Subject: Two-wheeled robot kit with wrist remote

Hello,

We sell science toys online and want a two-wheeled robot that a child of eight or over builds at home and then drives by tilting a remote on the wrist. It should have lit eyes, play music, and have a head that turns by hand at least 30 degrees each way. We plan 100,000 a year.

Our returns come from parcels dropped on the way and kits put together wrongly. The child gets one screwdriver in the box and needs no glue or solder. No wrong connection or reversed cell may damage anything.

The built robot must stay within 180 mm in every direction. The whole kit, with cells, may weigh 500 g. It runs indoors at 6 V from ordinary shop cells, for 1.5 hours a set, and reaches 0.3 m/s on a hard floor with fresh cells.

The remote may be 70 x 65 x 25 mm without its strap. It charges from a USB-A port (12 x 4.5 mm plug) within an hour, and a charge must outlast a set of the robot's cells.

Children lean on toys. The head must bear 100 N straight down and a twist of 0.34 N m, and the wrist strap a tug of 50 N. The robot must also survive a fall of 0.8 m from a table with its cells in. It has to pass EN 71 and EN IEC 62115.

We will sell it at about 39 dollars, so the packed kit should leave the factory at 11 dollars or less. How and where it is made is up to you.

Kind regards,
Product manager

# The design

## What a child does to it

The hard cases are not driving cases. Robot and cells, without remote and tools, weigh about 0.41 kg, or 4.0 N. A child leans on the head with 100 N, which puts (100 + 4) / 2 = 52 N on each wheel, or 100 x (46 + 26) / 92 + 2 = 80 N on one if the push is at the brow's side, 26 mm off the middle. In a table fall I assume 180 g of deceleration, so 92 g of cells push on their cover with 0.092 x 9.81 x 180 = 162 N. Wrong plugs are as likely as falls.

## Standing, rolling and feeding it

| Choice | Taken | Alternative | Why it loses |
|---|---|---|---|
| Third support | roller 89.5 mm behind the axle | balancing on two wheels | needs constant control, and falls when switched off |
| Drive | stock 120:1 toy gear motor per wheel | own moulded gear train | more moulds and assembly against an 11 dollar aim |
| Wheel | 80 mm | 65 mm | 0.27 m/s at 80 rpm, below 0.3 |
| Tread | ribbed hard ABS | rubber tyre | a further piece per wheel; the price decides |
| Cells | four AA | four AAA | 0.6 A x 1.5 h = 0.9 Ah; AAA gives roughly 0.6 Ah at that current |
| Body | left and right halves | top and bottom | axle cups and speaker grille would lie across the mould's draw |

At 80 rpm the wheel gives 80 x π x 0.080 / 60 = 0.335 m/s.

The cells lie side by side, low and behind the axle. They alone move the centre of mass back by 92 x 45 / 412 = 10 mm. I estimate about 20 mm in all, enough to keep the roller down. Motors lying rearward would run into the 66 mm wide battery box, so they stand upright.

## Torque and the leaning child

| Axis | Needed | Available |
|---|---|---|
| Each drive wheel | 0.05 x 4.0 N x 0.04 m / 2 = 0.004 N m, with 5% rolling resistance | 0.04 N m rated, 0.17 stalled |
| Roller | turns if floor friction exceeds about 0.25 x 3.25 / 11 = 0.07 | free on its post |
| Neck | turned by hand | friction pad, 35 degree stops |

The floor meets the wheel at its inner rim, 10.5 mm outside the gearbox face. On the bare nylon shaft, 52 N would give 52 x 9.5 / 10.4 mm³ = 47 MPa where its flats begin, 1 mm out, and 80 N would give 73 MPa. So the wheel's 8.8 mm hub runs in a 9.1 mm cup in the shell. The cup reaches past the line of load and takes a heavy load off the shaft once about 0.15 mm of play is used up. The hub's socket is 0.06 mm tighter than the shaft's flats, and a 2.3 mm screw holds the wheel.

The head sits 5.5 mm ahead of the axle. On wheels and roller alone, a straight push above about 4.0 x 20 / 5.5 = 15 N would tip the robot forward. So a hollow skid under the chest, half of it moulded on each shell, stands 5 mm off the floor and 40 mm ahead of the axle. The robot leans 7.6 degrees before it touches. The head's top is then 5.5 + 115 x sin 7.6° = 21 mm ahead of the axle and the skid's edge 40 x cos 7.6° - 35 x sin 7.6° = 35 mm, so the push falls between them and the robot stays up. The skid then takes at most 100 x 21 / 35 = 60 N, but up to about 100 N from a push nearer the brow.

## A neck that turns but does not wind up

The neck is 31 mm across, in a 31.4 mm bore. Its 38 mm flange rests on a shelf in front of each motor and a ledge behind the left one. They carry the 100 N; the clamp above holds the head down. A pad under the clamp's bow would reach 0.5 mm into the flange, so the bow is sprung up and its pressure gives the friction.

The flange's lugs meet the clamp's ears after 35 degrees, so the light's lead cannot wind up. A twist of 0.34 N m puts 0.34 / 0.0166 = 20 N on an ear. The lead is knotted above a 2.8 mm hole in the neck.

## Connections that cannot do harm

The 42 mm square board slides into rails under the sloping back, where its power switch comes through the seam. With one kind of plug, a speaker in a motor socket would take 6² / 32 = 1.1 W, against its 0.25 W. So each kind of lead gets its own plug series: pitch 2.5 mm for the battery, 2.0 for the motors, 1.5 for the light and 1.25 for the speaker. Swapped motors only make it drive wrongly.

A reversed cell stops on shoulders 0.7 mm short of the plus contact. A stalled motor draws 0.85 A; its resettable fuse holds 0.35 A, and the controller cuts it after 2 s above 0.6 A. The leads are long enough to be plugged in with the board, or the right shell, beside the body.

## The remote

A 3 mm pouch cell lies under the board, and the remote is 19.4 mm thick over everything but the strap. A 10 mm round cell would make it over 26. The cell holds 75 mAh and the lead charges at 100 mA, which is 1.3 C. The chosen cell accepts 2 C; a 1 C cell would need an hour before the final taper. The strap runs through a keeper outside a closed floor. At 50 N the keeper's roof sees (50 x 21 / 8) / (24 x 1.6² / 6) = 13 MPa.

An accelerometer 2 mm square on the board senses the tilt. A wrist turned by 20 degrees shows it sin 20° = 0.34 g, on a range of 2 g. It draws far less than 1 mA of the remote's 25.

## What each piece is made of

At 100,000 a year, moulds and dies pay.

| Pieces | Material | Process | What it asks of the shape |
|---|---|---|---|
| Shells | ABS | injection moulding along the axle | 2 mm walls, 1.5° skin draft; steel through two windows forms the motor hooks |
| Head covers, clamp | ABS | injection moulding | covers parted on a raked seam, with slides for the face's temple windows; clamp parted at its ears |
| Visor, lamp cover | PS, blue | injection moulding | sleeves for the face's pegs |
| Drive wheels | ABS | injection moulding | cored and ribbed back |
| Roller | acetal | injection moulding | gate on the hub's end, off the tread |
| Battery box, cover | ABS | injection moulding | ribs under the cells, a slide for the tongue windows |
| Contacts | DC01 steel, nickel plated | stamping | flat plates; separate coils do the springing |
| Contact springs | spring steel | coiling | end coil grips a collar |
| Boards, light bar | FR4 | etched and soldered | flat outlines |
| Remote case | ABS | injection moulding | parted at the seam |
| Keypad | silicone | pressed | one mat for seven keys |
| Strap | hook-and-loop fabric | die cutting | plain strip |

Bought: gear motors, cells, speaker, accelerometer, switches, plugs, sockets, charging jack, screws, charging lead and screwdriver.

## Building and mending

The factory finishes the head, remote and battery contacts, and glues in the speaker. The child:

1. snaps a motor into each shell and screws down its tab;
2. lays the neck in the left shell and screws on the clamp;
3. slides in the battery box and puts the roller on its stub;
4. plugs in the leads and slides in the board;
5. closes the right shell with four screws;
6. pushes on and screws the wheels;
7. fits the cells and their cover.

That is eleven screws. The cover's screw is captive, so it cannot be lost at a cell change. To open the body again, the right wheel comes off first, since it covers one of the four shell screws.

## Check against the brief

| Target | Verdict |
|---|---|
| Robot within 180 mm | met: 158 long, 122 wide, 161 high |
| Kit 500 g | met: 454 g |
| 6 V from shop cells | met: four AA |
| 0.3 m/s | met by calculation: 0.335 |
| 1.5 h | to be tested; needs 0.9 Ah |
| Head turns 30° | met: 35° each way |
| Lit eyes, music, tilt steering | met by light bar, speaker and the remote's accelerometer |
| 100 N, 0.34 N m on the head | 100 N on the head's middle: the robot stays up by calculation, the push 21 mm ahead of the axle and the skid 35; on the brow's front edge: missed, it tips until the skid is moved forward; strength and twist to be tested |
| Strap 50 N | to be tested, with the tape's closure |
| 0.8 m fall, parcel drops | to be tested; I estimate 35 MPa in the cover's ribs |
| Remote 70 x 65 x 25 mm | met: about 59 x 54 x 19.4 |
| USB-A charge within an hour | plug fits; time to be tested: 75 / 100 = 45 min plus taper |
| Remote outlasts the cells | to be tested with the tilt sensor against a whole set: 75 mAh / 25 mA = 3 h is twice the 1.5 h asked, but good AA cells may pass 3 h if the robot often stands still, and then the remote's 25 mA must come down |
| One screwdriver, no glue or solder | no glue or solder: met; the PH0 driver is to be tested in the 3 mm motor screws, which usually have a PH1 recess and must be ordered with one that fits it |
| Wrong connections harmless | reversed cell: met by the shoulders; that no plug mates with a foreign socket is to be tested on samples |
| EN 71, EN IEC 62115 | to be tested |
| 11 dollars | not costed; served by stock motors and tyreless wheels, but to be worked out from quotes before release |

Weak spots still open:

- Door sills above 5 mm catch the skid, and deep rugs drag on it. It is to be tried on both, and with 100 N on the head. Whether the robot must cross them is still to be asked of the buyer.
- A push of 100 N on the brow's front edge, 30 mm ahead of the axle, still tips the robot: leaning, it comes to 30 x cos 7.6° + 112 x sin 7.6° = 45 mm, past the skid's 35. The skid's edge must move to about 50 mm ahead of the axle, which isn't in the model yet. The robot would then lean 6.0°, with the push at 30 x cos 6.0° + 112 x sin 6.0° = 42 mm and the skid at 50 x cos 6.0° - 35 x sin 6.0° = 46 mm.

- Hard wheels slip on polished floors before the motors reach rated torque.
- There is no brake or obstacle sensor.
- The two smallest plug series must be checked against their data sheets before ordering.
- Some sharp inside corners and thin run-outs in the mouldings need watching at first shots.

design.py (build123d, millimetres) builds the pieces and their assembly, and ends with product, the parts list, where each made piece names the folder of its shop programs. Its other words: bodies: what moves as one, the first standing still; joins: how the copies of a body hold; joints: a tree, each at 0 in the pose drawn; holds_by: the pair that keeps a setting, or hand, or load; stops: copies that meet at the end of a range; rolls: how it runs on the floor; cables: drawn only; order: each copy with the way it comes from, and how far; show: about six seconds of the product at work; along: threaded on before the wire is fixed; beside: lies by the product; in_place: wound, tied or threaded where it sits; yearly: how many are made in a year; spec: the ratings, loads, sizes and flows of such a product; turn: leaves its place by turning; drives: what moves each axis. Part 1 of 3:

FILE: design.py
"""Two-wheeled kit robot with its wrist remote. It faces -y; the drive axle runs along x over the origin."""

import math
from functools import cache

from build123d import *


# ---------------------------------------------------------------- axes
WHEEL_D = 80
AXLE_Z = WHEEL_D / 2
WHEEL_X = 46  # the wheel's inner rim
ROLLER_D, ROLLER_W, ROLLER_Y = 22, 18, 89.5
ROLLER_Z = ROLLER_D / 2
NECK_Y, NECK_D, NECK_TURN = -5.5, 31, 35

# ---------------------------------------------------------------- moulding
WALL, HEAD_WALL, CASE_WALL = 2, 1.8, 1.6
DRAFT, SKIN_DRAFT = 0.6, 1.5  # degrees, on ribs and bosses and on the skins
RELIEF, GROOVE = 0.6, 0.4  # raised panels, sunk lines
PILOT, CLEAR, HEAD_ROOM = 1.8, 2.5, 4.7  # holes for the 2.3 thread-forming screws
PILOT_DEPTH, PIN_DRAFT = 19, 0.5  # as deep as a core pin of that size stands
POST_D, WELL_D, SPIGOT, WELL_FLOOR = 4.6, 7, 1.2, 1.8  # a post enters the end of its well
SPIGOT_D, SOCKET_D = POST_D - 0.1, POST_D + 0.2
LEAD_IN, SLOT_PLAY, END_PLAY = 0.3, 0.15, 0.25  # on pegs, pilots and slots; to each side of a board or flange in its slots
RAIL_T, RAIL_GRIP, RAIL_FLARE = 1.2, 1.6, 0.6  # rails for board and battery box: wall, reach of the lips, lead-in

# ---------------------------------------------------------------- body
BELLY_Y, BELLY_Z, BELLY_SLOPE = 12, 14.4, 5.5  # where the straight of the belly begins, and its rise in degrees


def belly(y):
    return BELLY_Z + (y - BELLY_Y) * math.tan(math.radians(BELLY_SLOPE))


HULL = [  # y, half width, belly, back, height of the widest line, fullness below and above it, waist
    (-41, 2.5, 33, 84, 62, 3, 3, 0),
    (-40.5, 8, 28.5, 88, 63, 3, 3, 0),
    (-39, 15, 24.5, 91.5, 65, 3.2, 3.2, 0.8),
    (-36.5, 22.5, 21, 94.7, 68, 3.4, 3.4, 1.8),
    (-32, 30.5, 18, 98, 70, 3.6, 3.7, 2.6),
    (-25, 37, 16, 100.7, 70, 3.9, 4, 2.8),
    (-15, 41.3, 14.7, 102.3, 70, 4.1, 4.2, 2.6),
    (0, 43, 14.2, 102.7, 69, 4.3, 4.2, 2.2),
    (BELLY_Y, 43.6, belly(BELLY_Y), 102.7, 67, 4.6, 4.1, 0.8),
    (27, 43.8, belly(27), 101.3, 65, 4.6, 4, 0),
    (41, 43.5, belly(41), 96, 61, 4.4, 3.9, 0),
    (55, 42.3, belly(55), 87, 56, 4.2, 3.7, 0),
    (70, 40, belly(70), 75, 49, 3.9, 3.4, 0),
    (84, 36.3, belly(84), 62, 41.5, 3.5, 3, 0),
    (96, 29.5, 22.7, 50.3, 36.5, 2.9, 2.6, 0),
    (104, 20.5, 24.5, 42.5, 33.5, 2.5, 2.4, 0),
    (108.6, 11.5, 27.2, 37.7, 32.3, 2.2, 2.2, 0),
    (110.5, 3, 30.6, 33.4, 32, 2, 2, 0),
]
WAIST_Z, WAIST_H = 44, 14
# Armour: the corners (x, y, z) of each plate on the left side. These are hollow and reach to the seam.
PLATES = {
    "breastbone": [(0, -47.5, 67), (0, -47.5, 91.5), (9, -47.2, 67.3), (9, -47.2, 91), (14, -41.5, 64.5), (14, -41, 90), (16.6, -33, 98.8), (0, -33.5, 99.6), (16.8, -24, 100), (12, -30, 64.5)],
    "stomach": [(0, -45.3, 70), (10.3, -45, 70), (0, -43.8, 37), (10.3, -43.5, 37), (14, -39, 70), (12.8, -39, 37), (12, -30, 37), (12, -30, 70)],
    "chest": [(14, -43, 86.7), (41.3, -31, 86.3), (41.3, -31, 77), (29.9, -36, 69.7), (14, -43, 67), (14, -39.5, 90), (42.6, -27.5, 89.3), (43, -27, 76), (30.5, -32.5, 66.8), (14, -39.5, 64.3), (38, -20, 88), (38, -20, 76)],
    "yoke": [(15, -39, 89), (40.3, -28, 89), (40.3, -23.5, 96.3), (15, -33, 98.5), (29.5, -13, 103), (15, -23, 103.1), (29, 10, 103), (29, 12, 99.5), (36, 0, 92), (36, -20, 86)],
    "fin": [(58, -14, 100), (58, 10, 100), (58, -14, 98.3), (58, 10, 98.3), (52, 19, 100.1), (52, 19, 98), (35, 28, 99.3), (38.5, 35, 92), (41, -21, 99.8), (41.5, -29.5, 85), (42.3, 2, 80), (28, 0, 101.3), (28, 20, 101.2), (28, -15, 101.2)],
    "guard": [(0, -43.5, 38.6), (7, -43.2, 38.4), (27, -33, 38.2), (32.5, -26.5, 37.4), (0, -46, 29.5), (6.5, -45, 29), (0, -37, 16.8), (6, -36.3, 17.4), (27, -31.5, 33.5), (10, -27, 22), (27, -22, 36)],
    "skid": [(6, -40, 5), (6, -33, 5), (9, -44.5, 12), (9, -32.4, 12), (9, -39, 33), (9, -32, 33)],  # it catches the robot when a push on the head tips it forward
}
# These stand solid on the plates.
TRIM = {
    "collar": [(x, y, z - drop) for x, drop in ((16, 0), (19.2, 0.3)) for y, z in ((-40.2, 90), (-37, 98.6), (-25.5, 105.3), (-17, 106.7), (15, 106.5), (21, 102))] + [(x, y, z) for x in (15.7, 20.8) for y, z in ((-36, 89), (-22, 101.5), (19, 100.5))],
    "lamp bar": [(20, -37.4, 93), (34.5, -31.2, 93), (20, -36.2, 96), (34.5, -30, 96), (20, -29, 96.8), (35.3, -23, 96.6), (20, -30, 92), (35.3, -23, 92)],
    "lamp bar end": [(18.8, -38.6, 92.7), (23.5, -36.6, 92.7), (18.8, -37.3, 96.4), (23.5, -35.3, 96.4), (18.5, -31, 97.3), (24, -30, 97.2), (18.5, -33, 91.6), (24, -32, 91.6)],
    "buckle": [(-3, -47.2, 29.5), (3.3, -47.1, 29.5), (5, -46.8, 32), (3.2, -45.7, 38.3), (-3, -45.8, 38.3), (-3, -44, 26.5), (4.3, -44, 27), (7, -44, 31.5), (5, -42.5, 39), (-3, -42.5, 39.2)],
    "lower pad": [(27, -11, 102), (27, 13, 102), (47, -10.5, 101.3), (47, 12.5, 101.3), (53, -7, 101), (53, 8, 101), (27, -13, 100), (27, 15, 100), (48, -12.5, 99.6), (48, 14.5, 99.6), (55, -8, 99.5), (55, 9, 99.5)],
    "upper pad": [(26, -5, 102.9), (26, 7, 102.9), (45, -4.7, 102.2), (45, 6.7, 102.2), (48.5, -2.5, 102), (48.5, 4.5, 102), (26, -7.5, 100.5), (26, 9.5, 100.5), (46, -7, 100.4), (46, 9, 100.4), (51, -4, 100.3), (51, 6, 100.3)],
    "chest tooth": [(13, -42, 66), (16.5, -41, 66), (13, -41.5, 58), (13, -38, 66), (17, -38, 66), (13, -38, 57)],
}
LOUVRES = [(83, 36), (79.8, 36), (76.6, 31.5), (73.4, 25.5)]  # height and outer end of each
LOUVRE_X, LOUVRE_H, LOUVRE_DEPTH = 17.5, 2.1, 1.1
LOUVRE_FIELD = [(16.9, 84.7), (36.6, 84.5), (36.6, 77.6), (28.2, 72), (16.9, 70)]  # x, z; it is sunk in the chest
FIN_LINE = [(0.7, 82), (1.3, 82), (1.3, 97), (0.7, 97)]  # y, z; a sunk line under each fin
# Panels that follow the hull. Seen from the side (y, z):
BACK_PANEL = [(73, 87), (51, 66), (53, 59.5), (74, 42.3), (80, 41.7), (104, 58)]
BACK_LID = [(76, 84), (56, 65), (57.5, 61), (73, 48), (77, 47.5), (99, 62)]
FLANK_PANEL = [(-50, 41.2), (-16.5, 41.2), (-18.5, 74), (-50, 74)]
HIP_PANEL = [(-29.7, 42.4), (-17.8, 42.4), (-18.7, 57.5), (-29.3, 57.5)]
AXLE_BAND = [(-1.8, 5), (3, 5), (3, 59), (-1.8, 59)]
BELT = [(-45, 38.2), (-4, 38.6), (-4, 39.7), (-45, 39.9)]
HAUNCH_LINE = [(42, 56), (49.5, 41), (65, 33.8), (82, 29.3), (100, 27.3), (113, 27.3)]
# from the front (x, z) and from above (x, y):
RIB_PANEL = [(5, 40.4), (22.5, 40.4), (31.5, 71), (5, 71)]
RIB_INLAY = [(14, 41.4), (21.5, 41.4), (25.5, 54.3), (19.5, 54.3)]
BACK_PLATE = [(-3, 12), (26.5, 12), (26, 36), (13, 47), (12.6, 61.5), (-3, 62)]
SPINE = [(-3, 13), (19.5, 13), (19, 34.5), (6.6, 45.5), (6.3, 60.9), (-3, 61.2)]
FORK_X, FORK_Z, FORK_LEAN, FORK_GAP = 14.6, 23.5, 8, ROLLER_W / 2 + 0.4  # the tail's lobes: root, lean in degrees, inner face
# x of each post's end, y, z, depth of its pilot. The wells reach across the seam so far that the posts are hollow down to the wall
SHELL_SCREWS = [(-SPIGOT, 103, 33, 17), (23, 20, 93, PILOT_DEPTH), (20, -24.5, 85.5, PILOT_DEPTH), (7, -26, 26.5, PILOT_DEPTH)]
GRILLE_Y, GRILLE_Z, GRILLE_L, GRILLE_SLOT, GRILLE_PITCH, GRILLE_PAIR = 28, 74, 15.5, 1, 5.6, 3.4
AXLE_BOSS_D, AXLE_BOSS_X, AXLE_CUP_D, AXLE_CUP_X = 12.6, 47.5, 9.1, 37.5  # the hub runs in the cup, which takes a heavy load off the shaft
WINDOW_Y, WINDOW_Z = (6.3, 11.4), (46.3, 62.5)

# ---------------------------------------------------------------- head
CHIN_Z, SKULL_MID = 107.5, 132
SEAM_RAKE = 0.52  # the seam between face and rear cover leans back toward the horn tips


def seam(z):
    return NECK_Y + SEAM_RAKE * max(z - CHIN_Z, 0)


SKULL = [  # y at SKULL_MID, rake, half width, chin, crown, height of the widest line, fullness below and above it, narrowing of the jaw
    (-35.8, -0.22, 3, 126, 135, 130.5, 2, 2, 0),
    (-33, -0.22, 11, 114, 144, 131, 2.6, 2.6, 0.05),
    (-26.5, -0.15, 18.3, 109.6, 150, 133, 3.8, 3, 0.1),
    (-17, 0, 23.7, 108.5, 153.5, 135, 5.2, 3.4, 0.13),
    (-6, 0.25, 27.8, 108, 154.9, 136, 6, 3.6, 0.15),
    (seam(SKULL_MID), SEAM_RAKE, 31, CHIN_Z, 155.7, 137, 6.4, 3.8, 0.19),
    (seam(SKULL_MID) + 2.5, SEAM_RAKE, 31.3, CHIN_Z - 0.1, 155.8, 137, 6.4, 3.8, 0.19),
]
NAPE = [
    (seam(SKULL_MID) - 2.5, *SKULL[-1][1:]),
    SKULL[-2],
    (15.5, 0.36, 29.9, 108.4, 155, 137, 5.6, 3.8, 0.19),
    (21.5, 0.2, 26, 112, 152.8, 137, 4.4, 3.7, 0.16),
    (25.3, 0.08, 16.5, 120.5, 148.7, 137, 3, 3, 0.08),
    (27, 0.04, 4, 133.5, 140.5, 137, 2, 2, 0),
]
BROW = [(0, -40, 134.8), (11.5, -38.6, 134.7), (20.3, -30.5, 134.6), (28.3, -12, 134.4), (30.3, 12, 134), (0, -40.2, 142.3), (11, -38.8, 142.3), (0, -38.7, 145.8), (11, -37, 145.6),
        (18.6, -30.5, 144.3), (0, -30, 152.3), (16.3, -26.3, 151.7), (29.4, 1, 149.2), (26.3, 0, 151.7), (30.2, 22, 149.7), (26.6, 22, 152.4), (0, 22, 154.5)]
CHEEK = [(17, -21.5, 122), (29.8, -20.5, 122), (17, -21.5, 131.6), (30.8, -20.5, 131.6), (17, 10, 121.4), (31.3, 10, 121.4), (17, 10, 132.6), (32.6, 10, 132.6)]
EAR = [(30.3, -19.5, 122.6), (31.1, -17, 131), (34.6, 5, 145.5), (32.5, 4.5, 146.3), (17, -17, 131), (17, -19.5, 122.6), (31.9, 6, 122.2), (35.3, 18, 145.6), (17, 18, 146.8), (17, 6, 122), (17, 4.5, 146.3)]
HORN_OUTLINE = [(29, 119.5), (33.3, 124), (36, 135), (37.5, 158.5), (36.8, 161), (34, 161), (24, 145), (24, 123)]  # x, z on the seam
HORN_RIDGES = [(34.2, 145, -9.5), (28, 145, -9.5), (36.2, 160.4, -2.2), (34.6, 160.4, -2.2), (31.5, 127, -5), (34, 131, 14.5), (27, 131, 14.5), (36.2, 159.8, 5.5), (34.6, 159.8, 5.5), (29.5, 122, 9)]  # x, z, behind the seam
BROW_WINDOW = [(-12.3, 146.4), (12.3, 146.4), (15.3, 149.3), (8, 150.2), (0, 150.4), (-8, 150.2), (-15.3, 149.3)]  # x, z
TEMPLE_WINDOW = [(-27.3, 136.8), (-13.5, 136.8), (-3, 147.3), (-29.5, 142.3)]  # y, z
EYE_HALF = [(0, 129.3), (4.6, 129.3), (7, 127.3), (17, 128.2), (21, 133), (11, 132.2), (0, 131.9)]
EYE = EYE_HALF[1:] + [(-x, z) for x, z in EYE_HALF[-2:0:-1]]
MASK = [(-21.5, 134), (-21.5, 118), (-17, 114.4), (-11, 112.3), (-4, 111.4), (4, 111.4), (11, 112.3), (17, 114.4), (21.5, 118), (21.5, 134)]
NAPE_PANEL = [(-16, 125.3), (16, 125.3), (17.5, 150), (-17.5, 150)]  # x, z; raised on the rear cover, like the half disc below it and a panel on each side
NAPE_DISC_D, NAPE_DISC_Z, NAPE_DISC_TOP, NAPE_SIDE = 26, 127, 124.1, (21, 36, 120.5, 133.7)
HEAD_SCREWS = [(side * 22.4, z) for z in (116, 148) for side in (-1, 1)]  # x, z
PEG_D, PEG_HOLE, SLEEVE_D = 2.3, 2.5, 5  # pegs behind the face
VISOR_PEGS, LAMP_PEGS = [(-6.5, 140.3), (6.5, 140.3)], [(-9, 123.5), (9, 123.5)]  # x, z
POST_NOTCH = [(19.2, 154), (19.2, 146.6), (20.8, 145.1), (24.2, 145.1), (29.5, 152)]  # in the visor, x, z
LENS_FACE, LENS_FRONT, LENS_BACK = 0.6, 1.9, 3.2  # depths under the skin
LIGHT_Y, LIGHT_Z, LIGHT_W, LIGHT_H, LIGHT_T = -22.5, 127, 26, 12.5, 1  # light bar
LIGHT_LEDS, LIGHT_PADS = [(-9, 3.3), (9, 3.3)], [(-1.5, -3.5), (1.5, -3.5)]
FLANGE_D, FLANGE_Z, FLANGE_T, RIM_D = 38, 94.5, 2, 32.4
GATE_LIP_X, GATE_X = 8.5, 10  # the flange runs on into the bore as a lip, under which the gate's stub turns clear of the shelf
SHELF_Y, SHELF_T, SHELF_X, SHELF_RIB_Z, NECK_RIBS = (-13, -5.8), 2.4, 10, 89, (-9, 0, 9)  # under the flange, in front of each motor
LEDGE_Y, LEDGE_T, WEB_Y = 14.1, 1.6, (19.6, 20.8)  # under the flange behind the left motor; webs from the clamp's posts to the deck
GRIP_W, GRIP_Z, GRIP_T, GRIP_HOLE = 8, 103, 2.2, 2.8  # a bridge in the neck; the light's lead is knotted above its hole
CLAMP_Z, CLAMP_H, CLAMP_T, EAR_T, EAR_W = FLANGE_Z + FLANGE_T + 0.2, 2.6, 2.6, 2, 4.7
CLAMP_SPAN, CLAMP_SCREW_Z, NECK_BORE = 18.85, 92, NECK_D + 0.4  # the ears seat on their posts and the neck runs free in the bore
PAD_R, PAD_D, PAD_PRESS = 17.5, 1.2, 0.5  # the bow springs up by this much and presses its pad on the flange with 2 N
CLAMP_SCREWS = [(NECK_Y + side * CLAMP_SPAN, CLAMP_SCREW_Z) for side in (-1, 1)]
LUG_ANGLE = 90 - NECK_TURN - math.degrees(math.atan2(EAR_T, CLAMP_SPAN - EAR_W / 2))  # the flange's lugs stop on the clamp's ears

# ---------------------------------------------------------------- drive
# TT gear motor, catalogue sizes
GEARBOX_L, GEARBOX_W, GEARBOX_T, GEARBOX_NOSE, MOTOR_END, MOTOR_BOSS = 37.6, 22.5, 18.8, 11.3, -51.5, 3
SHAFT_D, SHAFT_FLATS, SHAFT_OUT, PIP_D, PIP_AT, TAB_AT, TAB_T = 5.4, 3.7, 9, 4, 11.3, 14.3, 3
GEARBOX_X = 35.5  # its face on the shell's seats
GEARBOX_BACK = GEARBOX_X - GEARBOX_T
TAB_X = GEARBOX_X - GEARBOX_T / 2
HOOK_T, BARB, HOOK_PLAY, TAB_BOSS_D = 1.5, 0.6, 0.2, 6
HUB_D, HUB_FLOOR, HUB_WELL_D, HUB_PLAY = 8.8, 1.4, 5.4, 0.5  # the hub's end runs clear of the cup's floor
HUB_PRESS = 0.06  # the socket is so much tighter than the shaft's flats
HUB_Z = AXLE_CUP_X + HUB_PLAY - WHEEL_X
SHAFT_END = GEARBOX_X + SHAFT_OUT - WHEEL_X
TREAD_W, TREAD_RIBS, WHEEL_WALL, WHEEL_RIBS = 11.4, 72, 1.8, 6
RING_IN, RING_OUT, RINGS = 13, 31.5, 8
SECTOR = [(-7.3, 11), (7.3, 11), (21, 40.5), (-21, 40.5)]
SECTOR_PANEL = [(-6, 13.3), (6, 13.3), (15.5, 33.5), (-15.5, 33.5)]
ROLLER_BORE, ROLLER_HUB_D, ROLLER_WALL, ROLLER_WEB, ROLLER_POST_D = 7, 10.6, 1.9, 1.4, 6.4
STUB_L, STUB_PEG_D, STUB_CORE_D = 4, 4, 2  # the left shell's part of the roller's axle

# ---------------------------------------------------------------- battery box, in its own frame: z = 0 at its mouth
CELL_D, CELL_L, CELL_PITCH, CELL_Z = 14.3, 50.3, 15.8, 9.8  # IEC LR6
CELL_X = [(k - 1.5) * CELL_PITCH for k in range(4)]
BOX_W, BOX_L, BOX_H, BOX_WALL = 66, 66, 18.9, 1.4
BOX_FLANGE_Z, BOX_FLANGE, BOX_FLANGE_Y, BOX_RIBS = 8, 1.7, (4, 56), (14, 50)
BOX_FLANGE_T, BOX_FLOOR, BOX_INNER = 1.5, BOX_H - 1.5, BOX_W / 2 - BOX_WALL - 0.1
END_FLANGE, END_FLANGE_X, BOX_GAP = 2, 30, 0.65  # the end flanges slide in the shells' rails; the gap round the box at the seam
CONTACT_T, CONTACT_H, CONTACT_W, BRIDGE_STRAP, LUG_W, LUG_L = 0.5, 11.4, 6.2, 2.2, 3, 5.5
CONTACT_R, LUG_R, LUG_ROOT_R, EYE_D, EYE_Y = 1, 0.7, 0.3, 1.2, 4
LUG_BEND_Y, LUG_PLAY = BOX_H - BOX_FLOOR + 0.05, 0.3  # lugs pass the floor and are bent over behind it
SPRING_D, SPRING_WIRE, SPRING_L, SPRING_FREE = 4.8, 0.5, 5.3, 8.6
POLE_Y, POLE_H, DIMPLE_D = CELL_Z - BOX_FLOOR, 0.9, 2.4  # on a contact: a dimple for plus, a collar for minus
COLLAR_D = SPRING_D - 2 * SPRING_WIRE + 0.05  # it is swaged into the spring's end coil
PLUS_TERMINAL, MINUS_TERMINAL = {0: "plus"}, {0: "minus"}  # the pole on each leg, by its x
REAR_BRIDGE, FRONT_BRIDGE = ({-side * CELL_PITCH / 2: "plus", side * CELL_PITCH / 2: "minus"} for side in (1, -1))
# Shoulders beside each plus contact admit the pip, 5.5 x 1 by IEC, and keep a reversed cell 0.7 off; their ramps lead the cell in.
SHOULDER_GAP, SHOULDER_W, SHOULDER_H, RAMP_Z, RAMP_ANGLE = 6.5, 2, CONTACT_T + POLE_H + 0.7, 5.4, 30
MARK_W, MARK_L, MARK_BAR, MARK_DEPTH = 8, 30, 1, 0.3  # a sunk cell with its poles in the floor of each bay
BAY_FRONT = 6.2
BAY_REAR = BAY_FRONT + 2 * CONTACT_T + SPRING_L + CELL_L + POLE_H
COVER_Z, COVER_T, COVER_SCREW_Y, COVER_EAR, COVER_FRONT, COVER_BOW, COVER_PLAY = 0.3, 2, 2.4, 8.6, 2.7, 1, 0.2
COVER_RIB_T, COVER_RIB_Y, COVER_SEAT = 1.4, 3.3, 5.7  # ribs and the screw's tower end at the seat
TONGUE_W, TONGUE_T, TONGUE_ROOT, NAIL_X, NAIL_W, NAIL_DEPTH = 6, 1.8, 6, 14, 8, 3.5
CAPTIVE_D, CAPTIVE_L, CAPTIVE_HOLE = 1.7, 2.6, 1.9  # the screw's neck turns in a hole smaller than its thread
LOBE_D, BOSS_D, BOSS_Z = COVER_EAR + 2 * (COVER_PLAY + BOX_WALL + 0.1), 5, 14.2
BOX_Y, BOX_TILT = 12.2, 8.5
BOX = Location((0, BOX_Y, belly(BOX_Y) + 1.8), (BOX_TILT, 0, 0))

# ---------------------------------------------------------------- main board, in its own frame: x across the robot, y down its back
BOARD_W, BOARD_T, BOARD_TILT = 42, 1.2, 40
BOARD_RAIL_X, BOARD_RIB_T, BOARD_RIB_Z = 2, 1.8, (-3.3, 16)  # rails take its front and rear edges, and a slotted rib stops it
BOARD_HOLE, BOARD_HOLE_D = (-11.5, 15.5), 2
SWITCH_Y, SWITCH_DEPTH, SWITCH_ON_BACK = 11, 12.4, (75.5, 70)
POWER_SWITCH = dict(length=12.7, width=6.9, height=8, lever=(4, 3, 5.5), travel=4, pitch=4.7, leg=1.2, hole=1.6)
BOARD = Location((0, *SWITCH_ON_BACK), (-BOARD_TILT, 0, 0)) * Location((0, -SWITCH_Y, -SWITCH_DEPTH))
SOCKET_MOUTH = 20.7
PH = dict(pitch=2, hole=0.75, leg=0.5, width=5.9, height=4.8, depth=6, pins=6.2)  # JST, side entry; the pins stand so far behind the mouth
XH = dict(pitch=2.5, hole=1, leg=0.5, width=7.4, height=6.1, depth=7, pins=9.2)  # the battery's plug is too large for any other socket
ZH = dict(pitch=1.5, hole=0.7, leg=0.4, width=4.5, height=3.7, depth=4.5, pins=4.6)  # JST; the light has a series of its own
PICOBLADE = dict(pitch=1.25, hole=0.5, leg=0.3, width=4.25, height=3.5, depth=4.2, pins=4.4, wire=1)  # Molex; so has the speaker, whose contacts take a thinner lead
SOCKETS = {"light": (1, -15.6, ZH), "left motor": (1, -8.6, PH), "battery": (1, -0.6, XH), "speaker": (-1, -15.6, PICOBLADE), "right motor": (-1, -8.6, PH)}  # side, y, kind
AERIAL_PAD = (-17, 8)
SPEAKER_D, SPEAKER_X = 28, 36  # its rim on the seat
WIRE_D, WIRE_HOLE = 1.1, 0.8

# ---------------------------------------------------------------- remote, in its own frame: z = 0 at its seam
CASE_HALF = [(10, 27), (19, 22.5), (25, 14), (26.8, 4), (24.6, -7.5), (19, -18.5), (10.5, -27.3)]
CASE = [(0, -30.5), *CASE_HALF[::-1], (0, 28.5), *((-x, y) for x, y in CASE_HALF)]
CASE_TOP = [(0, 0), (3.3, 0.25), (6.2, 1.2), (8.3, 3.2), (9.4, 6)]  # height, step in from the outline
CASE_TOP_ROOM = [(-0.6, 1.55), (3.1, 1.9), (5.5, 2.9), (7, 4.4), (7.8, 6.4)]
CASE_BOTTOM = [(0, 0), (-2.5, 0.3), (-4.4, 1.4), (-5.5, 3.5)]
CASE_BOTTOM_ROOM = [(0.6, 1.55), (-2.2, 1.85), (-3.3, 2.6), (-3.9, 3.8)]
KEY_PANEL = [(0, 17.5), (18.6, 9.5), (18.4, -4), (13, -17.5)]  # its arched top, a corner, its bowed side, and the other corner
SWITCH_FIELD = [(-6, 19.3), (6, 19.3), (7.5, 24.5), (-7.5, 24.5)]
TIP_LINE, TIP_LINE_W, TIP_DIMPLE_Y, TIP_HOLE_D = [(15, -18.5), (10, -21), (9.4, -24.2), (7.2, -25.8)], 0.7, -26, 1.8
TIP_TRIM = [(-4.5, -18.2), (4.5, -18.2), (6.8, -21), (4.2, -24.5), (3.6, -29), (-3.6, -29), (-4.2, -24.5), (-6.8, -21)]
RIM_NOTCHES = [(24.4, 9, 10, 9), (24.4, -2.5, -8, 7.5), (21.2, -11.5, -24, 6)]  # x, y, turn, length
KEY_D, ARROW_IN, ARROW_OUT, ARROW_W, OVAL_KEYS, OVAL, KEY_Z = 10.4, 7.2, 15, 13, [(-10.5, -13), (10.5, -13)], (7.6, 5.4), 10.3
KEY_SPOTS = [(0, 0), (0, 10), (0, -10), (-10, 0), (10, 0), *OVAL_KEYS]
REMOTE_BOARD_Z, REMOTE_BOARD_T, TACT_H, MAT_T = 2, 1, 1.5, 0.9
CASE_SCREWS = [(side * x, y) for x, y in ((16.5, 13.5), (18.5, -5)) for side in (-1, 1)]
CASE_PILOT, CASE_CLEAR, CASE_WELL_Z = 1.35, 1.9, REMOTE_BOARD_Z - 1.2  # holes for the 1.7 screws
MAT_FEET = [(side * x, y) for x, y in ((8.5, 8.5), (14.2, -6.5)) for side in (-1, 1)]
REMOTE_SWITCH = dict(length=8.5, width=3.7, height=3.5, lever=(2, 1.5, 4), travel=2, pitch=2.5, leg=0.6, hole=0.9)
REMOTE_SWITCH_Y, REMOTE_LED_Y = 21.3, -21.5
JACK_W, JACK_L, JACK_Y, JACK_LEGS, JACK_HOLE = 5, 8, -27.7, [(-3, -24.5), (3, -22.5)], 1  # charging jack
JACK_NOSE_D, JACK_NOSE_L = 3.9, 2.7
POUCH, POUCH_X, POUCH_RIB_T, POUCH_RIB_H = (26.5, 15, 3), -1, 1.2, 2  # with its protection board; it lies between two ribs
CELL_SOCKET_AT, SH = (-2, -13.5), dict(pitch=1, width=4, height=2.95, depth=4.25)  # JST SH, under the board
TILT_SENSOR, TILT_SENSOR_AT = (2, 2, 1), (5, 5)  # on the board, between the keys
STRAP_W, STRAP_T, STRAP_R, STRAP_ENDS, STRAP_LAP = 20, 1.5, 6.5, (-21, 31), (-19, 29)
STRAP_PLAY, STRAP_SLOT, STRAP_SUNK, KEEPER_L, KEEPER_SIDE = 0.04, STRAP_T + 0.4, 0.2, 24, 2  # the strap runs through a keeper outside the closed floor
STRAP_Z = CASE_BOTTOM[-1][0] + STRAP_SUNK - STRAP_PLAY
REMOTE = Location((-116, 14, 2 * (STRAP_R + STRAP_T) - STRAP_Z))


# ================================================================ shapes that several pieces use
UP = (Align.CENTER, Align.CENTER, Align.MIN)
DOWN = (Align.CENTER, Align.CENTER, Align.MAX)


def slope(degrees):
    return math.tan(math.radians(degrees))


def even(rows, count):
    """Rows at even steps, on curves through the given ones that never overshoot them."""
    steps = [math.dist(a[:5], b[:5]) for a, b in zip(rows, rows[1:])]
    rates = [[(v - u) / h for u, v in zip(a, b)] for a, b, h in zip(rows, rows[1:], steps)]
    slopes = [rates[0], *([2 * p * q / (p + q) if p * q > 0 else 0 for p, q in zip(a, b)] for a, b in zip(rates, rates[1:])), rates[-1]]
    out = []
    for i in range(count):
        s, k = i * sum(steps) / (count - 1), 0
        while k < len(steps) - 1 and s > steps[k]:
            s, k = s - steps[k], k + 1
        t, h = s / steps[k], steps[k]
        out.append([(1 + 2 * t) * (1 - t) ** 2 * a + t * (1 - t) ** 2 * h * p + t * t * (3 - 2 * t) * b + t * t * (t - 1) * h * q for a, b, p, q in zip(rows[k], rows[k + 1], slopes[k], slopes[k + 1])])
    return out


def full(degrees, n):
    """A point of the unit oval of fullness n: 2 is a circle, 6 nearly a square."""
    c, s = math.cos(math.radians(degrees)), math.sin(math.radians(degrees))
    r = (abs(c) ** n + abs(s) ** n) ** (-1 / n)
    return r * c, r * s


def normals(net, closed):
    """The normal at each point of a net of sections."""
    def around(line, k, closed=False):
        return line[(k + 1) % len(line)] - line[k - 1] if closed else line[min(k + 1, len(line) - 1)] - line[max(k - 1, 0)]
    return [[around([r[k] for r in net], i).cross(around(row, k, closed)).normalized() for k in range(len(row))] for i, row in enumerate(net)]


def squared(points):
    """A small end section, laid flat across y."""
    y = sum(p.Y for p in points) / len(points)
    return [Vector(p.X, y, p.Z) for p in points]


def drafted(plane, outline, length, draft=DRAFT, radius=0):
    """An outline on a plane, extruded so that it narrows by the draft; a negative length runs against the plane's normal."""
    area = sum(a[0] * b[1] - a[1] * b[0] for a, b in zip(outline, outline[1:] + outline[:1]))
    with BuildPart() as block:
        with BuildSketch(plane) as sketch:
            Polygon(*(outline if area > 0 else outline[::-1]), align=None)
            if radius:
                fillet(sketch.vertices(), radius)
        extrude(amount=length, taper=draft)
    return block.part


def along_x(outline, x0, x1, draft=DRAFT, radius=0):
    return drafted(Plane.YZ.offset(x0), outline, x1 - x0, draft, radius)


def along_y(outline, y0, y1, draft=DRAFT, radius=0):
    return drafted(Plane.XZ.offset(-y0), outline, y0 - y1, draft, radius)


def along_z(outline, z0, z1, draft=DRAFT, radius=0):
    return drafted(Plane.XY.offset(z0), outline, z1 - z0, draft, radius)


def rect(u0, u1, v0, v1):
    return [(u0, v0), (u1, v0), (u1, v1), (u0, v1)]


def stripe(line, width):
    """The outline of a band along a line."""
    ways = [Vector(*line[min(k + 1, len(line) - 1)]) - Vector(*line[max(k - 1, 0)]) for k in range(len(line))]
    left, right = ([(u - side * w.normalized().Y * width / 2, v + side * w.normalized().X * width / 2) for (u, v), w in zip(line, ways)] for side in (1, -1))
    return left + right[::-1]


def pin(start, end, d, draft=DRAFT):
    """A boss or a cored hole: d across at start, widening by the draft toward end (narrowing, if the draft is negative)."""
    way = Vector(end) - Vector(start)
    plane = Plane(origin=start, z_dir=way)
    return Solid.make_cone(d / 2, d / 2 + way.length * slope(draft), way.length, plane) if draft else Solid.make_cylinder(d / 2, way.length, plane)


def pilot(mouth, bottom, d=PILOT):
    """A cored hole for a thread-forming screw, d across halfway down, or 6 down in a deeper one."""
    return pin(mouth, bottom, d + min(math.dist(mouth, bottom), 12) * slope(PIN_DRAFT), -PIN_DRAFT)


def spigot(tip, root, d, draft=DRAFT):
    """A peg with a lead-in at its tip."""
    with BuildPart() as peg:
        add(pin(tip, root, d, draft))
        chamfer(peg.faces().filter_by(GeomType.PLANE).sort_by_distance(tip)[0].edges(), LEAD_IN)
    return peg.part


def lead_in(mouth, inward, d):
    """The countersink at the mouth of a hole."""
    return pin(Vector(mouth) - Vector(inward) * 0.2, Vector(mouth) + Vector(inward) * (LEAD_IN + 0.2), d + 2 * (LEAD_IN + 0.2), -45)


def stone(corners):
    """The smallest solid with flat faces round these corners."""
    with BuildPart() as solid:
        ConvexPolyhedron(corners)
    return solid.part


def faceted(corners, inset=0):
    """A plate over these corners, faces that lie within 9 degrees of each other cut as one facet. With an inset: the room that such a wall leaves in it."""
    facets = []
    for face in stone(corners).faces().sort_by(SortBy.AREA, reverse=True):
        normal = face.normal_at()
        like = next((f for f in facets if f[0].get_angle(normal) < 9), None)
        if like is None:
            facets.append(like := [normal, Vector(), Vector(), 0])
        like[1:] = like[1] + normal * face.area, like[2] + face.center() * face.area, like[3] + face.area
    block = Solid.make_box(400, 400, 400, Plane((-200, -200, -100)))
    for _, normal, middle, area in facets:
        block = block.split(Plane(middle / area, z_dir=normal).offset(-inset), Keep.BOTTOM)
    return block


def both(points):
    """Points and their mirror images across the seam."""
    return sorted({(side * p[0], *p[1:]) for p in points for side in (-1, 1)})


# ================================================================ the body's skin
@cache
def hull_net():
    net = []
    for y, half, low, high, mid, n_low, n_high, waist in even(HULL, 26):
        row = []
        for degrees in range(-90, 91, 9):
            u, v = full(degrees, n_high if degrees > 0 else n_low)
            z = mid + v * (high - mid if v > 0 else mid - low)
            row.append(Vector(u * (half - waist * math.exp(-((z - WAIST_Z) / WAIST_H) ** 2)), y, z))
        net.append(row)
    return net, normals(net, False)


@cache
def hull(inset=0):
    """The smooth left half of the body, drafted along x and running 2 past the seam; inset gives the same shape further in or out."""
    sections = []
    for k, (row, ways) in enumerate(zip(*hull_net())):
        ways = [Vector(0, n.Y, n.Z).normalized() if i in (0, len(row) - 1) else n for i, n in enumerate(ways)]
        row = [Vector(-2, p.Y, p.Z) if i in (0, len(row) - 1) else p for i, p in enumerate(row)]
        points = [p - n * inset - Vector(0, n.Y, n.Z) * p.X * slope(SKIN_DRAFT) for p, n in zip(row, ways)]
        points = squared(points) if k in (0, len(hull_net()[0]) - 1) else points
        sections.append(Wire([Edge.make_spline(points, parameters=list(range(len(points)))), Edge.make_line(points[-1], points[0])]))
    return Solid.make_loft(sections)


def plate(corners, inset=0):
    """An armour plate, carried on with draft to behind the seam."""
    y_mid, z_mid = (sum(p[k] for p in corners) / len(corners) for k in (1, 2))
    lean = slope(1)
    roots = [(-6, y + math.copysign(lean * (x + 6), y - y_mid), z + math.copysign(lean * (x + 6), z - z_mid)) for x, y, z in corners]
    return faceted([p for p in corners if p[0] > 0] + roots, inset)


def fork():
    """The tail's lobe: half an ellipse from the side, leaning in toward its foot."""
    with BuildPart() as lobe:
        for x, half, drop in ((-2, 11.7, 20.2), (FORK_X + 1, 11.2, 19.7)):
            with BuildSketch(Plane.YZ.offset(x)):
                with Locations((ROLLER_Y + 0.7, FORK_Z)):
                    Ellipse(half, drop)
        loft(ruled=True)
        split(bisect_by=Plane.XY.offset(FORK_Z + 3), keep=Keep.BOTTOM)
        split(bisect_by=Plane((FORK_X, 0, FORK_Z), z_dir=(1, 0, -slope(FORK_LEAN))), keep=Keep.BOTTOM)
    return lobe.part


@cache
def body_skin():
    """The left half's outside with all its armour and panels."""
    with BuildPart() as low_panels:
        add([along_x(BACK_PANEL, -3, 50, radius=4), along_x(AXLE_BAND, -3, 50), along_x(stripe(HAUNCH_LINE, 2.2), -3, 50), along_z(BACK_PLATE, 72, 110), along_x(BELT, 5, 50)])
        add(hull(-RELIEF), mode=Mode.INTERSECT)
    with BuildPart() as high_panels:
        add([along_z(SPINE, 73, 110), along_x(FLANK_PANEL, -3, 50), along_x(BACK_LID, -3, 50, radius=3)])
        add(along_x(HIP_PANEL, 50, 20), mode=Mode.SUBTRACT)
        add(hull(-1.1), mode=Mode.INTERSECT)
    with BuildPart() as rib_panel:
        add(along_y(RIB_PANEL, -28, -50))
        add(along_y(RIB_INLAY, -50, -27), mode=Mode.SUBTRACT)
        add(hull(-2), mode=Mode.INTERSECT)
    with BuildPart() as field:
        add(along_y(LOUVRE_FIELD, -50, -30))
        add(plate(PLATES["chest"], GROOVE), mode=Mode.SUBTRACT)
    with BuildPart() as line:
        add(along_x(FIN_LINE, 60, 42, 0))
        add(plate(PLATES["fin"], GROOVE / 2), mode=Mode.SUBTRACT)
    with BuildPart() as armour:
        add([plate(corners) for corners in PLATES.values()])
        add([faceted(corners) for corners in TRIM.values()])
        add([field.part, line.part], mode=Mode.SUBTRACT)
        (x0, y0, _), (x1, y1, _) = PLATES["chest"][:2]
        for z, x_end in LOUVRES:  # each is a wedge, deepest along its top
            front = lambda x: y0 + (x - x0) * (y1 - y0) / (x1 - x0)
            add(stone([(x + end * grow, front(x) + dy, z + dz) for x, end in ((LOUVRE_X, -1), (x_end, 1)) for dy, dz, grow in ((-1, LOUVRE_H / 2, 0.1), (-1, -LOUVRE_H / 2 - 0.5, 0.1), (LOUVRE_DEPTH, LOUVRE_H / 2 - 0.1, 0), (LOUVRE_DEPTH, 0, 0))]), mode=Mode.SUBTRACT)
        add(stone([(x, y, z) for x in (-7, 8.2) for y, z in ((-47, 66), (-44.2, 65.8), (-43.1, 43.2), (-47, 43))]), mode=Mode.SUBTRACT)  # stomach's recess
        add(along_y(rect(7, 12, 73, 74.8), -49, -46.4), mode=Mode.SUBTRACT)  # notch in the breastbone
    with BuildPart() as skin:
        add(hull())
        for panels in (low_panels, high_panels, rib_panel):
            add(panels.part)
        add([*armour.solids(), fork(), pin((AXLE_BOSS_X, 0, AXLE_Z), (36, 0, AXLE_Z), AXLE_BOSS_D, 1)])
        split(bisect_by=Plane.YZ)
    return skin.part


# ================================================================ the head's skin
@cache
def skull(front, inset=0):
    """The smooth front or rear of the head, running a little past the seam."""
    rows = even(SKULL if front else NAPE, 22)
    net = [[Vector(u * half * (1 - jaw * min(v, 0) ** 2), y + rake * (z - SKULL_MID), z)
            for degrees in range(-90, 270, 12) for u, v in [full(degrees, n_high if 0 < degrees < 180 else n_low)] for z in [mid + v * (high - mid if v > 0 else mid - low)]]
           for y, rake, half, low, high, mid, n_low, n_high, jaw in rows]
    sections = []
    for k, (row, ways, (y, rake, *_)) in enumerate(zip(net, normals(net, True), rows)):
        points = [p - n * inset for p, n in zip(row, ways)]
        if k in (0, len(net) - 1):
            y += 0 if (k > 0) == front else inset if front else -inset
            points = [Vector(p.X, y + rake * (p.Z - SKULL_MID), p.Z) for p in points]
        sections.append(Wire([Edge.make_spline(points, periodic=True, parameters=list(range(len(points) + 1)))]))
    return Solid.make_loft(sections)


def behind_seam():
    return along_x([(NECK_Y, 60), (90, 60), (90, 200), (seam(200), 200), (NECK_Y, CHIN_Z)], -90, 90, 0)


def horn(side):
    return faceted([(side * x, seam(z), z) for x, z in HORN_OUTLINE] + [(side * x, seam(z) + behind, z) for x, z, behind in HORN_RIDGES])


def horn_room(side, front, inset):
    """The hollow in a horn's front or rear half, open toward the seam."""
    ridges = [(side * x, seam(z) + behind, z) for x, z, behind in HORN_RIDGES if (behind < 0) == front]
    return faceted([(side * x, seam(z) + past, z) for x, z in HORN_OUTLINE for past in (0, 6 if front else -6)] + ridges, inset)


def sided(corners, side):
    return [(side * x, y, z) for x, y, z in corners]


@cache
def face_skin():
    with BuildPart() as mask:
        add(along_y(MASK, -12, -45))
        add(skull(True, -RELIEF), mode=Mode.INTERSECT)
    with BuildPart() as skin:
        add(skull(True))
        add(mask.part)
        add(faceted(both(BROW)))
        for side in (-1, 1):
            add([faceted(sided(CHEEK, side)), faceted(sided(EAR, side)), horn(side)])
        add(behind_seam(), mode=Mode.SUBTRACT)
    return skin.part


@cache
def nape_skin():
    with BuildPart() as panel:
        add(pin((0, 35, NAPE_DISC_Z), (0, 14, NAPE_DISC_Z), NAPE_DISC_D))
        split(bisect_by=Plane.XY.offset(NAPE_DISC_TOP), keep=Keep.BOTTOM)
        add([along_y(NAPE_PANEL, 15, 35), *(along_y([(side * x, z) for x, z in rect(*NAPE_SIDE)], -2, 35, radius=1.5) for side in (-1, 1))])
        add(skull(False, -RELIEF), mode=Mode.INTERSECT)
    with BuildPart() as skin:
        add(skull(False))
        add(panel.solids())
        add([horn(-1), horn(1)])
        add(behind_seam(), mode=Mode.INTERSECT)
    return skin.part


# ================================================================ body shells
def grown(outline, by):
    """An outline moved outward all round."""
    way = 1 if sum(a[0] * b[1] - a[1] * b[0] for a, b in zip(outline, outline[1:] + outline[:1])) > 0 else -1
    out = []
    for before, here, after in zip(outline[-1:] + outline[:-1], outline, outline[1:] + outline[:1]):
        a, b = ((Vector(*q) - Vector(*p)).normalized().cross(Vector(0, 0, way)) for p, q in ((before, here), (here, after)))
        out.append(tuple(Vector(*here) + (a + b) * by / (1 + a.dot(b)))[:2])
    return out


def side_view(frame, outline):
    """An outline (y, z) of a tilted frame, in the robot's y and z."""
    return [tuple((frame * Pos(0, y, z)).position)[1:] for y, z in outline]


def rib_slot(outline, mouth, bottom):
    """A slot in the tips of ribs, flared at its mouth."""
    return [along_x(outline, mouth - 1, bottom), along_x(grown(outline, LEAD_IN + 0.2), mouth - 0.2, mouth + LEAD_IN + 0.2, 45)]

def rail(frame, edge, out, faces, start, end, hangs):
    """A channel along x for the edge of a plate, flared at its mouth. It hangs from the wall above by its back, or stands on the wall below by its lip."""
    def section(outline):
        return side_view(frame, [(edge + out * y, z) for y, z in outline])
    play = SLOT_PLAY + (end - start) * slope(DRAFT)
    slot = section(rect(-RAIL_GRIP - 2, play, faces[0] - play, faces[1] + play))
    back, low, high, bevel = play + RAIL_T, faces[0] - play - RAIL_T, faces[1] + play + RAIL_T, 0.8
    outline = ([(-RAIL_GRIP, low), (back - bevel, low), (back, low + bevel), (back, high + 15), (play, high + 15), (play, high), (-RAIL_GRIP, high)] if hangs else
               [(-RAIL_GRIP, low - 15), (0, low - 15), (0, low), (back, low), (back, high), (-RAIL_GRIP, high)])
    with BuildPart() as channel:
        add(along_x(section(outline), start, 46, -DRAFT))
        add([along_x(slot, start - 0.2, 47), along_x(grown(slot, RAIL_FLARE + 0.2), start - 0.2, start + RAIL_FLARE + 0.2, 45)], mode=Mode.SUBTRACT)
    return channel.part


def lips(outer, inner, x0, x1):
    """The seam's lip along the back and under the belly, between two depths in the wall."""
    net, ways = hull_net()
    with BuildPart() as lip:
        for end, y0, y1 in ((-1, 20, 68), (-1, 82, 104), (0, -33, 8)):
            spots = [(Vector(0, r[end].Y, r[end].Z), Vector(0, n[end].Y, n[end].Z).normalized()) for r, n in zip(net, ways) if y0 < r[end].Y < y1]
            a, b = ([tuple(p - n * depth)[1:] for p, n in spots] for depth in (outer, inner))
            with BuildSketch(Plane.YZ.offset(x0)):
                with BuildLine():
                    Spline(*a)
                    Line(a[-1], b[-1])
                    Spline(*b[::-1])
                    Line(b[0], a[0])
                make_face()
            extrude(amount=x1 - x0, dir=(1, 0, 0))
    return lip.solids()


def hook_windows():
    """The steel that comes through each window to form a hook's barb."""
    return [along_x(grown(rect(side * WINDOW_Y[0], side * WINDOW_Y[1], *WINDOW_Z), 0.3), GEARBOX_BACK + 28.6, GEARBOX_BACK - HOOK_PLAY) for side in (-1, 1)]


def axle_cup():
    return pin((AXLE_CUP_X, 0, AXLE_Z), (AXLE_BOSS_X + 1, 0, AXLE_Z), AXLE_CUP_D)


def openings():
    """What opens toward the seam: the battery box's cut-out, the roller's pocket and arch, and the switch's slot."""
    run = (POWER_SWITCH["lever"][0] + POWER_SWITCH["travel"]) / 2 + 0.7
    return [
        along_x(side_view(BOX, rect(-BOX_GAP, BOX_L + BOX_GAP, -9, BOX_FLANGE_Z + 5)), -1, BOX_W / 2 + END_PLAY),
        BOX * pin((0, COVER_SCREW_Y, -9), (0, COVER_SCREW_Y, BOX_FLANGE_Z), LOBE_D + BOX_GAP, 0),
        pin((FORK_GAP, ROLLER_Y, ROLLER_Z), (-1, ROLLER_Y, ROLLER_Z), ROLLER_D + 1.4),
        along_y([(-1, -2), (FORK_GAP - 0.1, -2), (FORK_GAP - 0.1, 13), (8.2, 15.4), (6, 16.8), (3, 17.4), (-1, 17.6)], ROLLER_Y - 12, ROLLER_Y + 15, 0),
        along_x(side_view(BOARD, rect(SWITCH_Y - run, SWITCH_Y + run, SWITCH_DEPTH - 4, SWITCH_DEPTH + 3)), -1, POWER_SWITCH["lever"][1] / 2 + 0.5),
    ]


def screw_wells(more=0):
    return [pin((WELL_FLOOR - x - more, y, z), (52, y, z), HEAD_ROOM + 2 * more, PIN_DRAFT) for x, y, z, _ in SHELL_SCREWS]


def body_room(inset):
    with BuildPart() as armour:
        add([plate(corners, inset) for corners in PLATES.values()])
    with BuildPart() as room:
        add(hull(inset))
        add(armour.part)
    return room.part


@cache
def fitted_room():
    """The room in a shell, less the hooks, seats and ribs that both have. These are."""
    edge = GEARBOX_W / 2
    with BuildPart() as fittings:
        for side in (-1, 1):  # snap hooks for the gearbox, with a lead-in
            add(along_x(rect(side * (edge - 1), side * (edge + HOOK_T + 0.5), WINDOW_Z[0] + 0.6, WINDOW_Z[1] - 0.6), 45, GEARBOX_BACK - 3))
            add(along_z([(GEARBOX_BACK - 3.1, side * (edge + 0.5)), (GEARBOX_BACK - 0.8, side * (edge - BARB)), (GEARBOX_BACK + 1, side * (edge - BARB)), (GEARBOX_BACK + 1, side * 5), (GEARBOX_BACK - 3.1, side * 5)], *WINDOW_Z, 0), mode=Mode.SUBTRACT)
        add(pin((GEARBOX_X, 0, AXLE_Z), (45, 0, AXLE_Z), AXLE_BOSS_D))  # the gearbox's seats
        add(pin((GEARBOX_X, 0, AXLE_Z + PIP_AT), (45, 0, AXLE_Z + PIP_AT), PIP_D + 2.6))
        add(pin((TAB_X + TAB_T / 2, 0, AXLE_Z - TAB_AT), (45, 0, AXLE_Z - TAB_AT), TAB_BOSS_D))
        add(along_x(rect(-4, 4, AXLE_Z - GEARBOX_NOSE - 0.3, AXLE_Z - AXLE_BOSS_D / 2 - 1), TAB_X, 46), mode=Mode.SUBTRACT)  # a flat for the gearbox's nose
        tip = BOX_W / 2 + END_PLAY + 0.05
        for y in BOX_RIBS:  # slotted ribs for the battery box's flange
            add(along_x(side_view(BOX, rect(y - 0.75, y + 0.75, -2, BOX_FLANGE_Z + 5)), 46, tip))
            add(rib_slot(side_view(BOX, rect(y - 2, y + 2, BOX_FLANGE_Z - SLOT_PLAY, BOX_FLANGE_Z + BOX_FLANGE_T + SLOT_PLAY)), tip, BOX_W / 2 + BOX_FLANGE + END_PLAY), mode=Mode.SUBTRACT)
        for y, out, start in ((-END_FLANGE, -1, LOBE_D / 2 + 1), (BOX_L + END_FLANGE, 1, 0)):  # rails for its ends, which close the belly round it
            add(rail(BOX, y, out, (BOX_FLANGE_Z, BOX_FLANGE_Z + BOX_FLANGE_T), start, END_FLANGE_X, False))
        for out in (-1, 1):  # rails for the board
            add(rail(BOARD, out * BOARD_W / 2, out, (0, BOARD_T), BOARD_RAIL_X, BOARD_W / 2, True))
        tip = BOARD_W / 2 - 2  # and its stop, beside the switch
        add(along_x(side_view(BOARD, rect(SWITCH_Y - BOARD_RIB_T / 2, SWITCH_Y + BOARD_RIB_T / 2, *BOARD_RIB_Z)), 44, tip))
        add(rib_slot(side_view(BOARD, rect(SWITCH_Y - 2, SWITCH_Y + 2, -SLOT_PLAY, BOARD_T + SLOT_PLAY)), tip, BOARD_W / 2 + END_PLAY), mode=Mode.SUBTRACT)
    with BuildPart() as room:
        add(body_room(WALL))
        add(fittings.solids(), mode=Mode.SUBTRACT)
    return room.part


@cache
def pierced_skin():
    """The left half with the holes that both shells have."""
    with BuildPart() as half:
        add(body_skin())
        add([*hook_windows(), *openings(), axle_cup(),
             pin((30, 0, AXLE_Z), (40, 0, AXLE_Z), SHAFT_D + 1, 0), pin((30, 0, AXLE_Z), (GEARBOX_X + 1, 0, AXLE_Z), AXLE_CUP_D, 0),
             pin((30, 0, AXLE_Z + PIP_AT), (GEARBOX_X + 3, 0, AXLE_Z + PIP_AT), PIP_D + 0.2, 0),
             pilot((TAB_X, 0, AXLE_Z - TAB_AT), (TAB_X + 9.1, 0, AXLE_Z - TAB_AT), 2.4)], mode=Mode.SUBTRACT)
        add([lead_in((GEARBOX_X, 0, AXLE_Z + PIP_AT), (1, 0, 0), PIP_D + 0.2), lead_in((TAB_X + TAB_T / 2, 0, AXLE_Z - TAB_AT), (1, 0, 0), 2.5)], mode=Mode.SUBTRACT)
    return half.part


def neck_seat(top):
    """Ribs under the deck hold down what lies under top. The foremost reaches round the neck's flange with a shelf; the others leave the motor its room."""
    with BuildPart() as seat:
        add([along_x(rect(NECK_Y + y - 1, NECK_Y + y + 1, SHELF_RIB_Z if y < SHELF_Y[1] else top - 0.2, 106), 57, SHELF_X) for y in NECK_RIBS])
        add(along_x(rect(NECK_Y + SHELF_Y[0], NECK_Y + SHELF_Y[1], FLANGE_Z + 0.6 - SHELF_T, FLANGE_Z + 0.6), 57, SHELF_X))
        add(rib_slot(rect(-30, NECK_Y + SHELF_Y[1] + 1, FLANGE_Z - 0.05, top + 0.3), SHELF_X, FLANGE_D / 2 + 0.6), mode=Mode.SUBTRACT)
    return seat.part


def lip_groove():
    return lips(0.95, WALL + 0.4, -1, 1.6)


def stub_core():
    return pin((0, ROLLER_Y, ROLLER_Z), (FORK_GAP + 1, ROLLER_Y, ROLLER_Z), STUB_CORE_D, -PIN_DRAFT)


def make_left_shell():
    ledge = along_x(rect(NECK_Y + LEDGE_Y, NECK_Y + WEB_Y[1] - 0.3, FLANGE_Z - LEDGE_T, FLANGE_Z), 0, 57, -DRAFT)
    webs = [along_x(rect(NECK_Y + side * WEB_Y[0], NECK_Y + side * WEB_Y[1], CLAMP_SCREW_Z, 106), 0, 57, -DRAFT) for side in (-1, 1)]  # to the deck
    for screw in CLAMP_SCREWS:  # and between posts that stand close
        x, y, z, _ = min(SHELL_SCREWS, key=lambda other: math.dist(screw, other[1:3]))
        webs.append(along_x(stripe([screw, (y, z)], RAIL_T), x + SPIGOT + END_PLAY, 57, -DRAFT))
    roller = lambda x: (x, ROLLER_Y, ROLLER_Z)
    with BuildPart() as room:
        add(fitted_room())
        add([neck_seat(FLANGE_Z + FLANGE_T), ledge, *webs, *(pin((x + SPIGOT, y, z), (50, y, z), POST_D) for x, y, z, _ in SHELL_SCREWS),
             *(pin((0, y, z), (57, y, z), POST_D) for y, z in CLAMP_SCREWS)], mode=Mode.SUBTRACT)
    with BuildPart() as left:
        add(pierced_skin())
        add(room.part, mode=Mode.SUBTRACT)
        add([spigot((x, y, z), (x + SPIGOT + 1, y, z), SPIGOT_D, 0) for x, y, z, _ in SHELL_SCREWS])
        add([spigot(roller(FORK_GAP - STUB_L), roller(FORK_GAP + 1), ROLLER_POST_D), spigot(roller(FORK_GAP - 2 * STUB_L), roller(FORK_GAP), STUB_PEG_D)])  # the roller stays on this stub while the body is open
        pilots = SHELL_SCREWS + [(0, y, z, PILOT_DEPTH) for y, z in CLAMP_SCREWS]
        add([pin((0, NECK_Y, FLANGE_Z + 1), (0, NECK_Y, 108), NECK_BORE, 0), *lip_groove(), stub_core(),
             *(pilot((x - 0.1, y, z), (x + depth, y, z)) for x, y, z, depth in pilots)], mode=Mode.SUBTRACT)
        add([lead_in((x, y, z), (1, 0, 0), PILOT + 0.1) for x, y, z, _ in pilots], mode=Mode.SUBTRACT)
    return left.part


def grille():
    slots = [GRILLE_Z + (k - 1.5) * GRILLE_PITCH + side * GRILLE_PAIR / 2 for k in range(4) for side in (-1, 1)]
    return [along_x(rect(GRILLE_Y - GRILLE_L / 2, GRILLE_Y + GRILLE_L / 2, z - GRILLE_SLOT / 2 - 0.05, z + GRILLE_SLOT / 2 + 0.05), 46, 38.5) for z in slots]


def make_right_shell():
    speaker = lambda x: (x, GRILLE_Y, GRILLE_Z)
    roller = lambda x: (x, ROLLER_Y, ROLLER_Z)
    post_tip = STUB_L + END_PLAY - FORK_GAP
    with BuildPart() as seat:  # the speaker's ring
        add(pin(speaker(SPEAKER_X - 1.5), speaker(46), SPEAKER_D + 2.4))
        add([pin(speaker(30), speaker(SPEAKER_X), SPEAKER_D + 0.2, 0), pin(speaker(47), speaker(30), SPEAKER_D - 1.6)], mode=Mode.SUBTRACT)
    with BuildPart() as room:
        add(fitted_room())
        add([seat.part, neck_seat(CLAMP_Z + CLAMP_H + PAD_PRESS), *(pin((-x - SPIGOT, y, z), (50, y, z), WELL_D) for x, y, z, _ in SHELL_SCREWS)], mode=Mode.SUBTRACT)
    with BuildPart() as right:
        add(pierced_skin())
        add(room.part, mode=Mode.SUBTRACT)
        add([*lips(1.05, WALL - 0.15, -1.4, 0.5), spigot(roller(post_tip), roller(FORK_GAP + 1), ROLLER_POST_D),
             *(pin((-x - SPIGOT, y, z), (0, y, z), WELL_D) for x, y, z, _ in SHELL_SCREWS if x > 0)])
        add([pin((0, NECK_Y, 99), (0, NECK_Y, 108), NECK_BORE, 0), *grille(), *screw_wells(), pin(roller(post_tip), roller(FORK_GAP), STUB_PEG_D + 0.2, -DRAFT),
             *(pin((-x - 2, y, z), (deep - x, y, z), d, 0) for x, y, z, _ in SHELL_SCREWS for deep, d in ((0, SOCKET_D), (WELL_FLOOR + 1, CLEAR)))], mode=Mode.SUBTRACT)
        mirror(about=Plane.YZ, mode=Mode.REPLACE)
    return right.part


def make_neck_clamp():
    """Half a ring about the neck's axis, z as in the robot."""
    r = NECK_BORE / 2
    with BuildPart() as clamp:
        with BuildSketch(Plane.XZ):
            Polygon((r, CLAMP_Z - 1), (r + CLAMP_T + 1.1, CLAMP_Z - 1), (r + CLAMP_T + 1.1, CLAMP_Z + 1.3), (r + CLAMP_T, CLAMP_Z + 1.5), (r + CLAMP_T, CLAMP_Z + 4), (r, CLAMP_Z + 4), align=None)
        revolve(axis=Axis.Z)
        add(along_x(rect(-25, 25, CLAMP_Z, CLAMP_Z + CLAMP_H), 0, -22), mode=Mode.INTERSECT)
        with BuildSketch(Plane.YZ):
            with Locations((-CLAMP_SPAN, CLAMP_SCREW_Z), (CLAMP_SPAN, CLAMP_SCREW_Z)):
                Circle(EAR_W / 2)
                Rectangle(EAR_W, CLAMP_Z + CLAMP_H - CLAMP_SCREW_Z, align=(Align.CENTER, Align.MIN))
                Circle(CLEAR / 2, mode=Mode.SUBTRACT)
        extrude(amount=-EAR_T)
        add(pin((-PAD_R, 0, FLANGE_Z + FLANGE_T - PAD_PRESS), (-PAD_R, 0, CLAMP_Z + 0.4), PAD_D, 45))
    return clamp.part


# ================================================================ head
def head_room(front, inset):
    with BuildPart() as armour:
        add([horn_room(side, front, inset) for side in (-1, 1)])
        if front:
            add(faceted(both(BROW), inset))
            for side in (-1, 1):
                add([faceted(sided(EAR, side), inset), faceted(sided([(x, y + 3, z) for x, y, z in CHEEK], side), inset)])
    with BuildPart() as room:
        add(skull(front, inset))
        add(armour.solids())
    return room.part
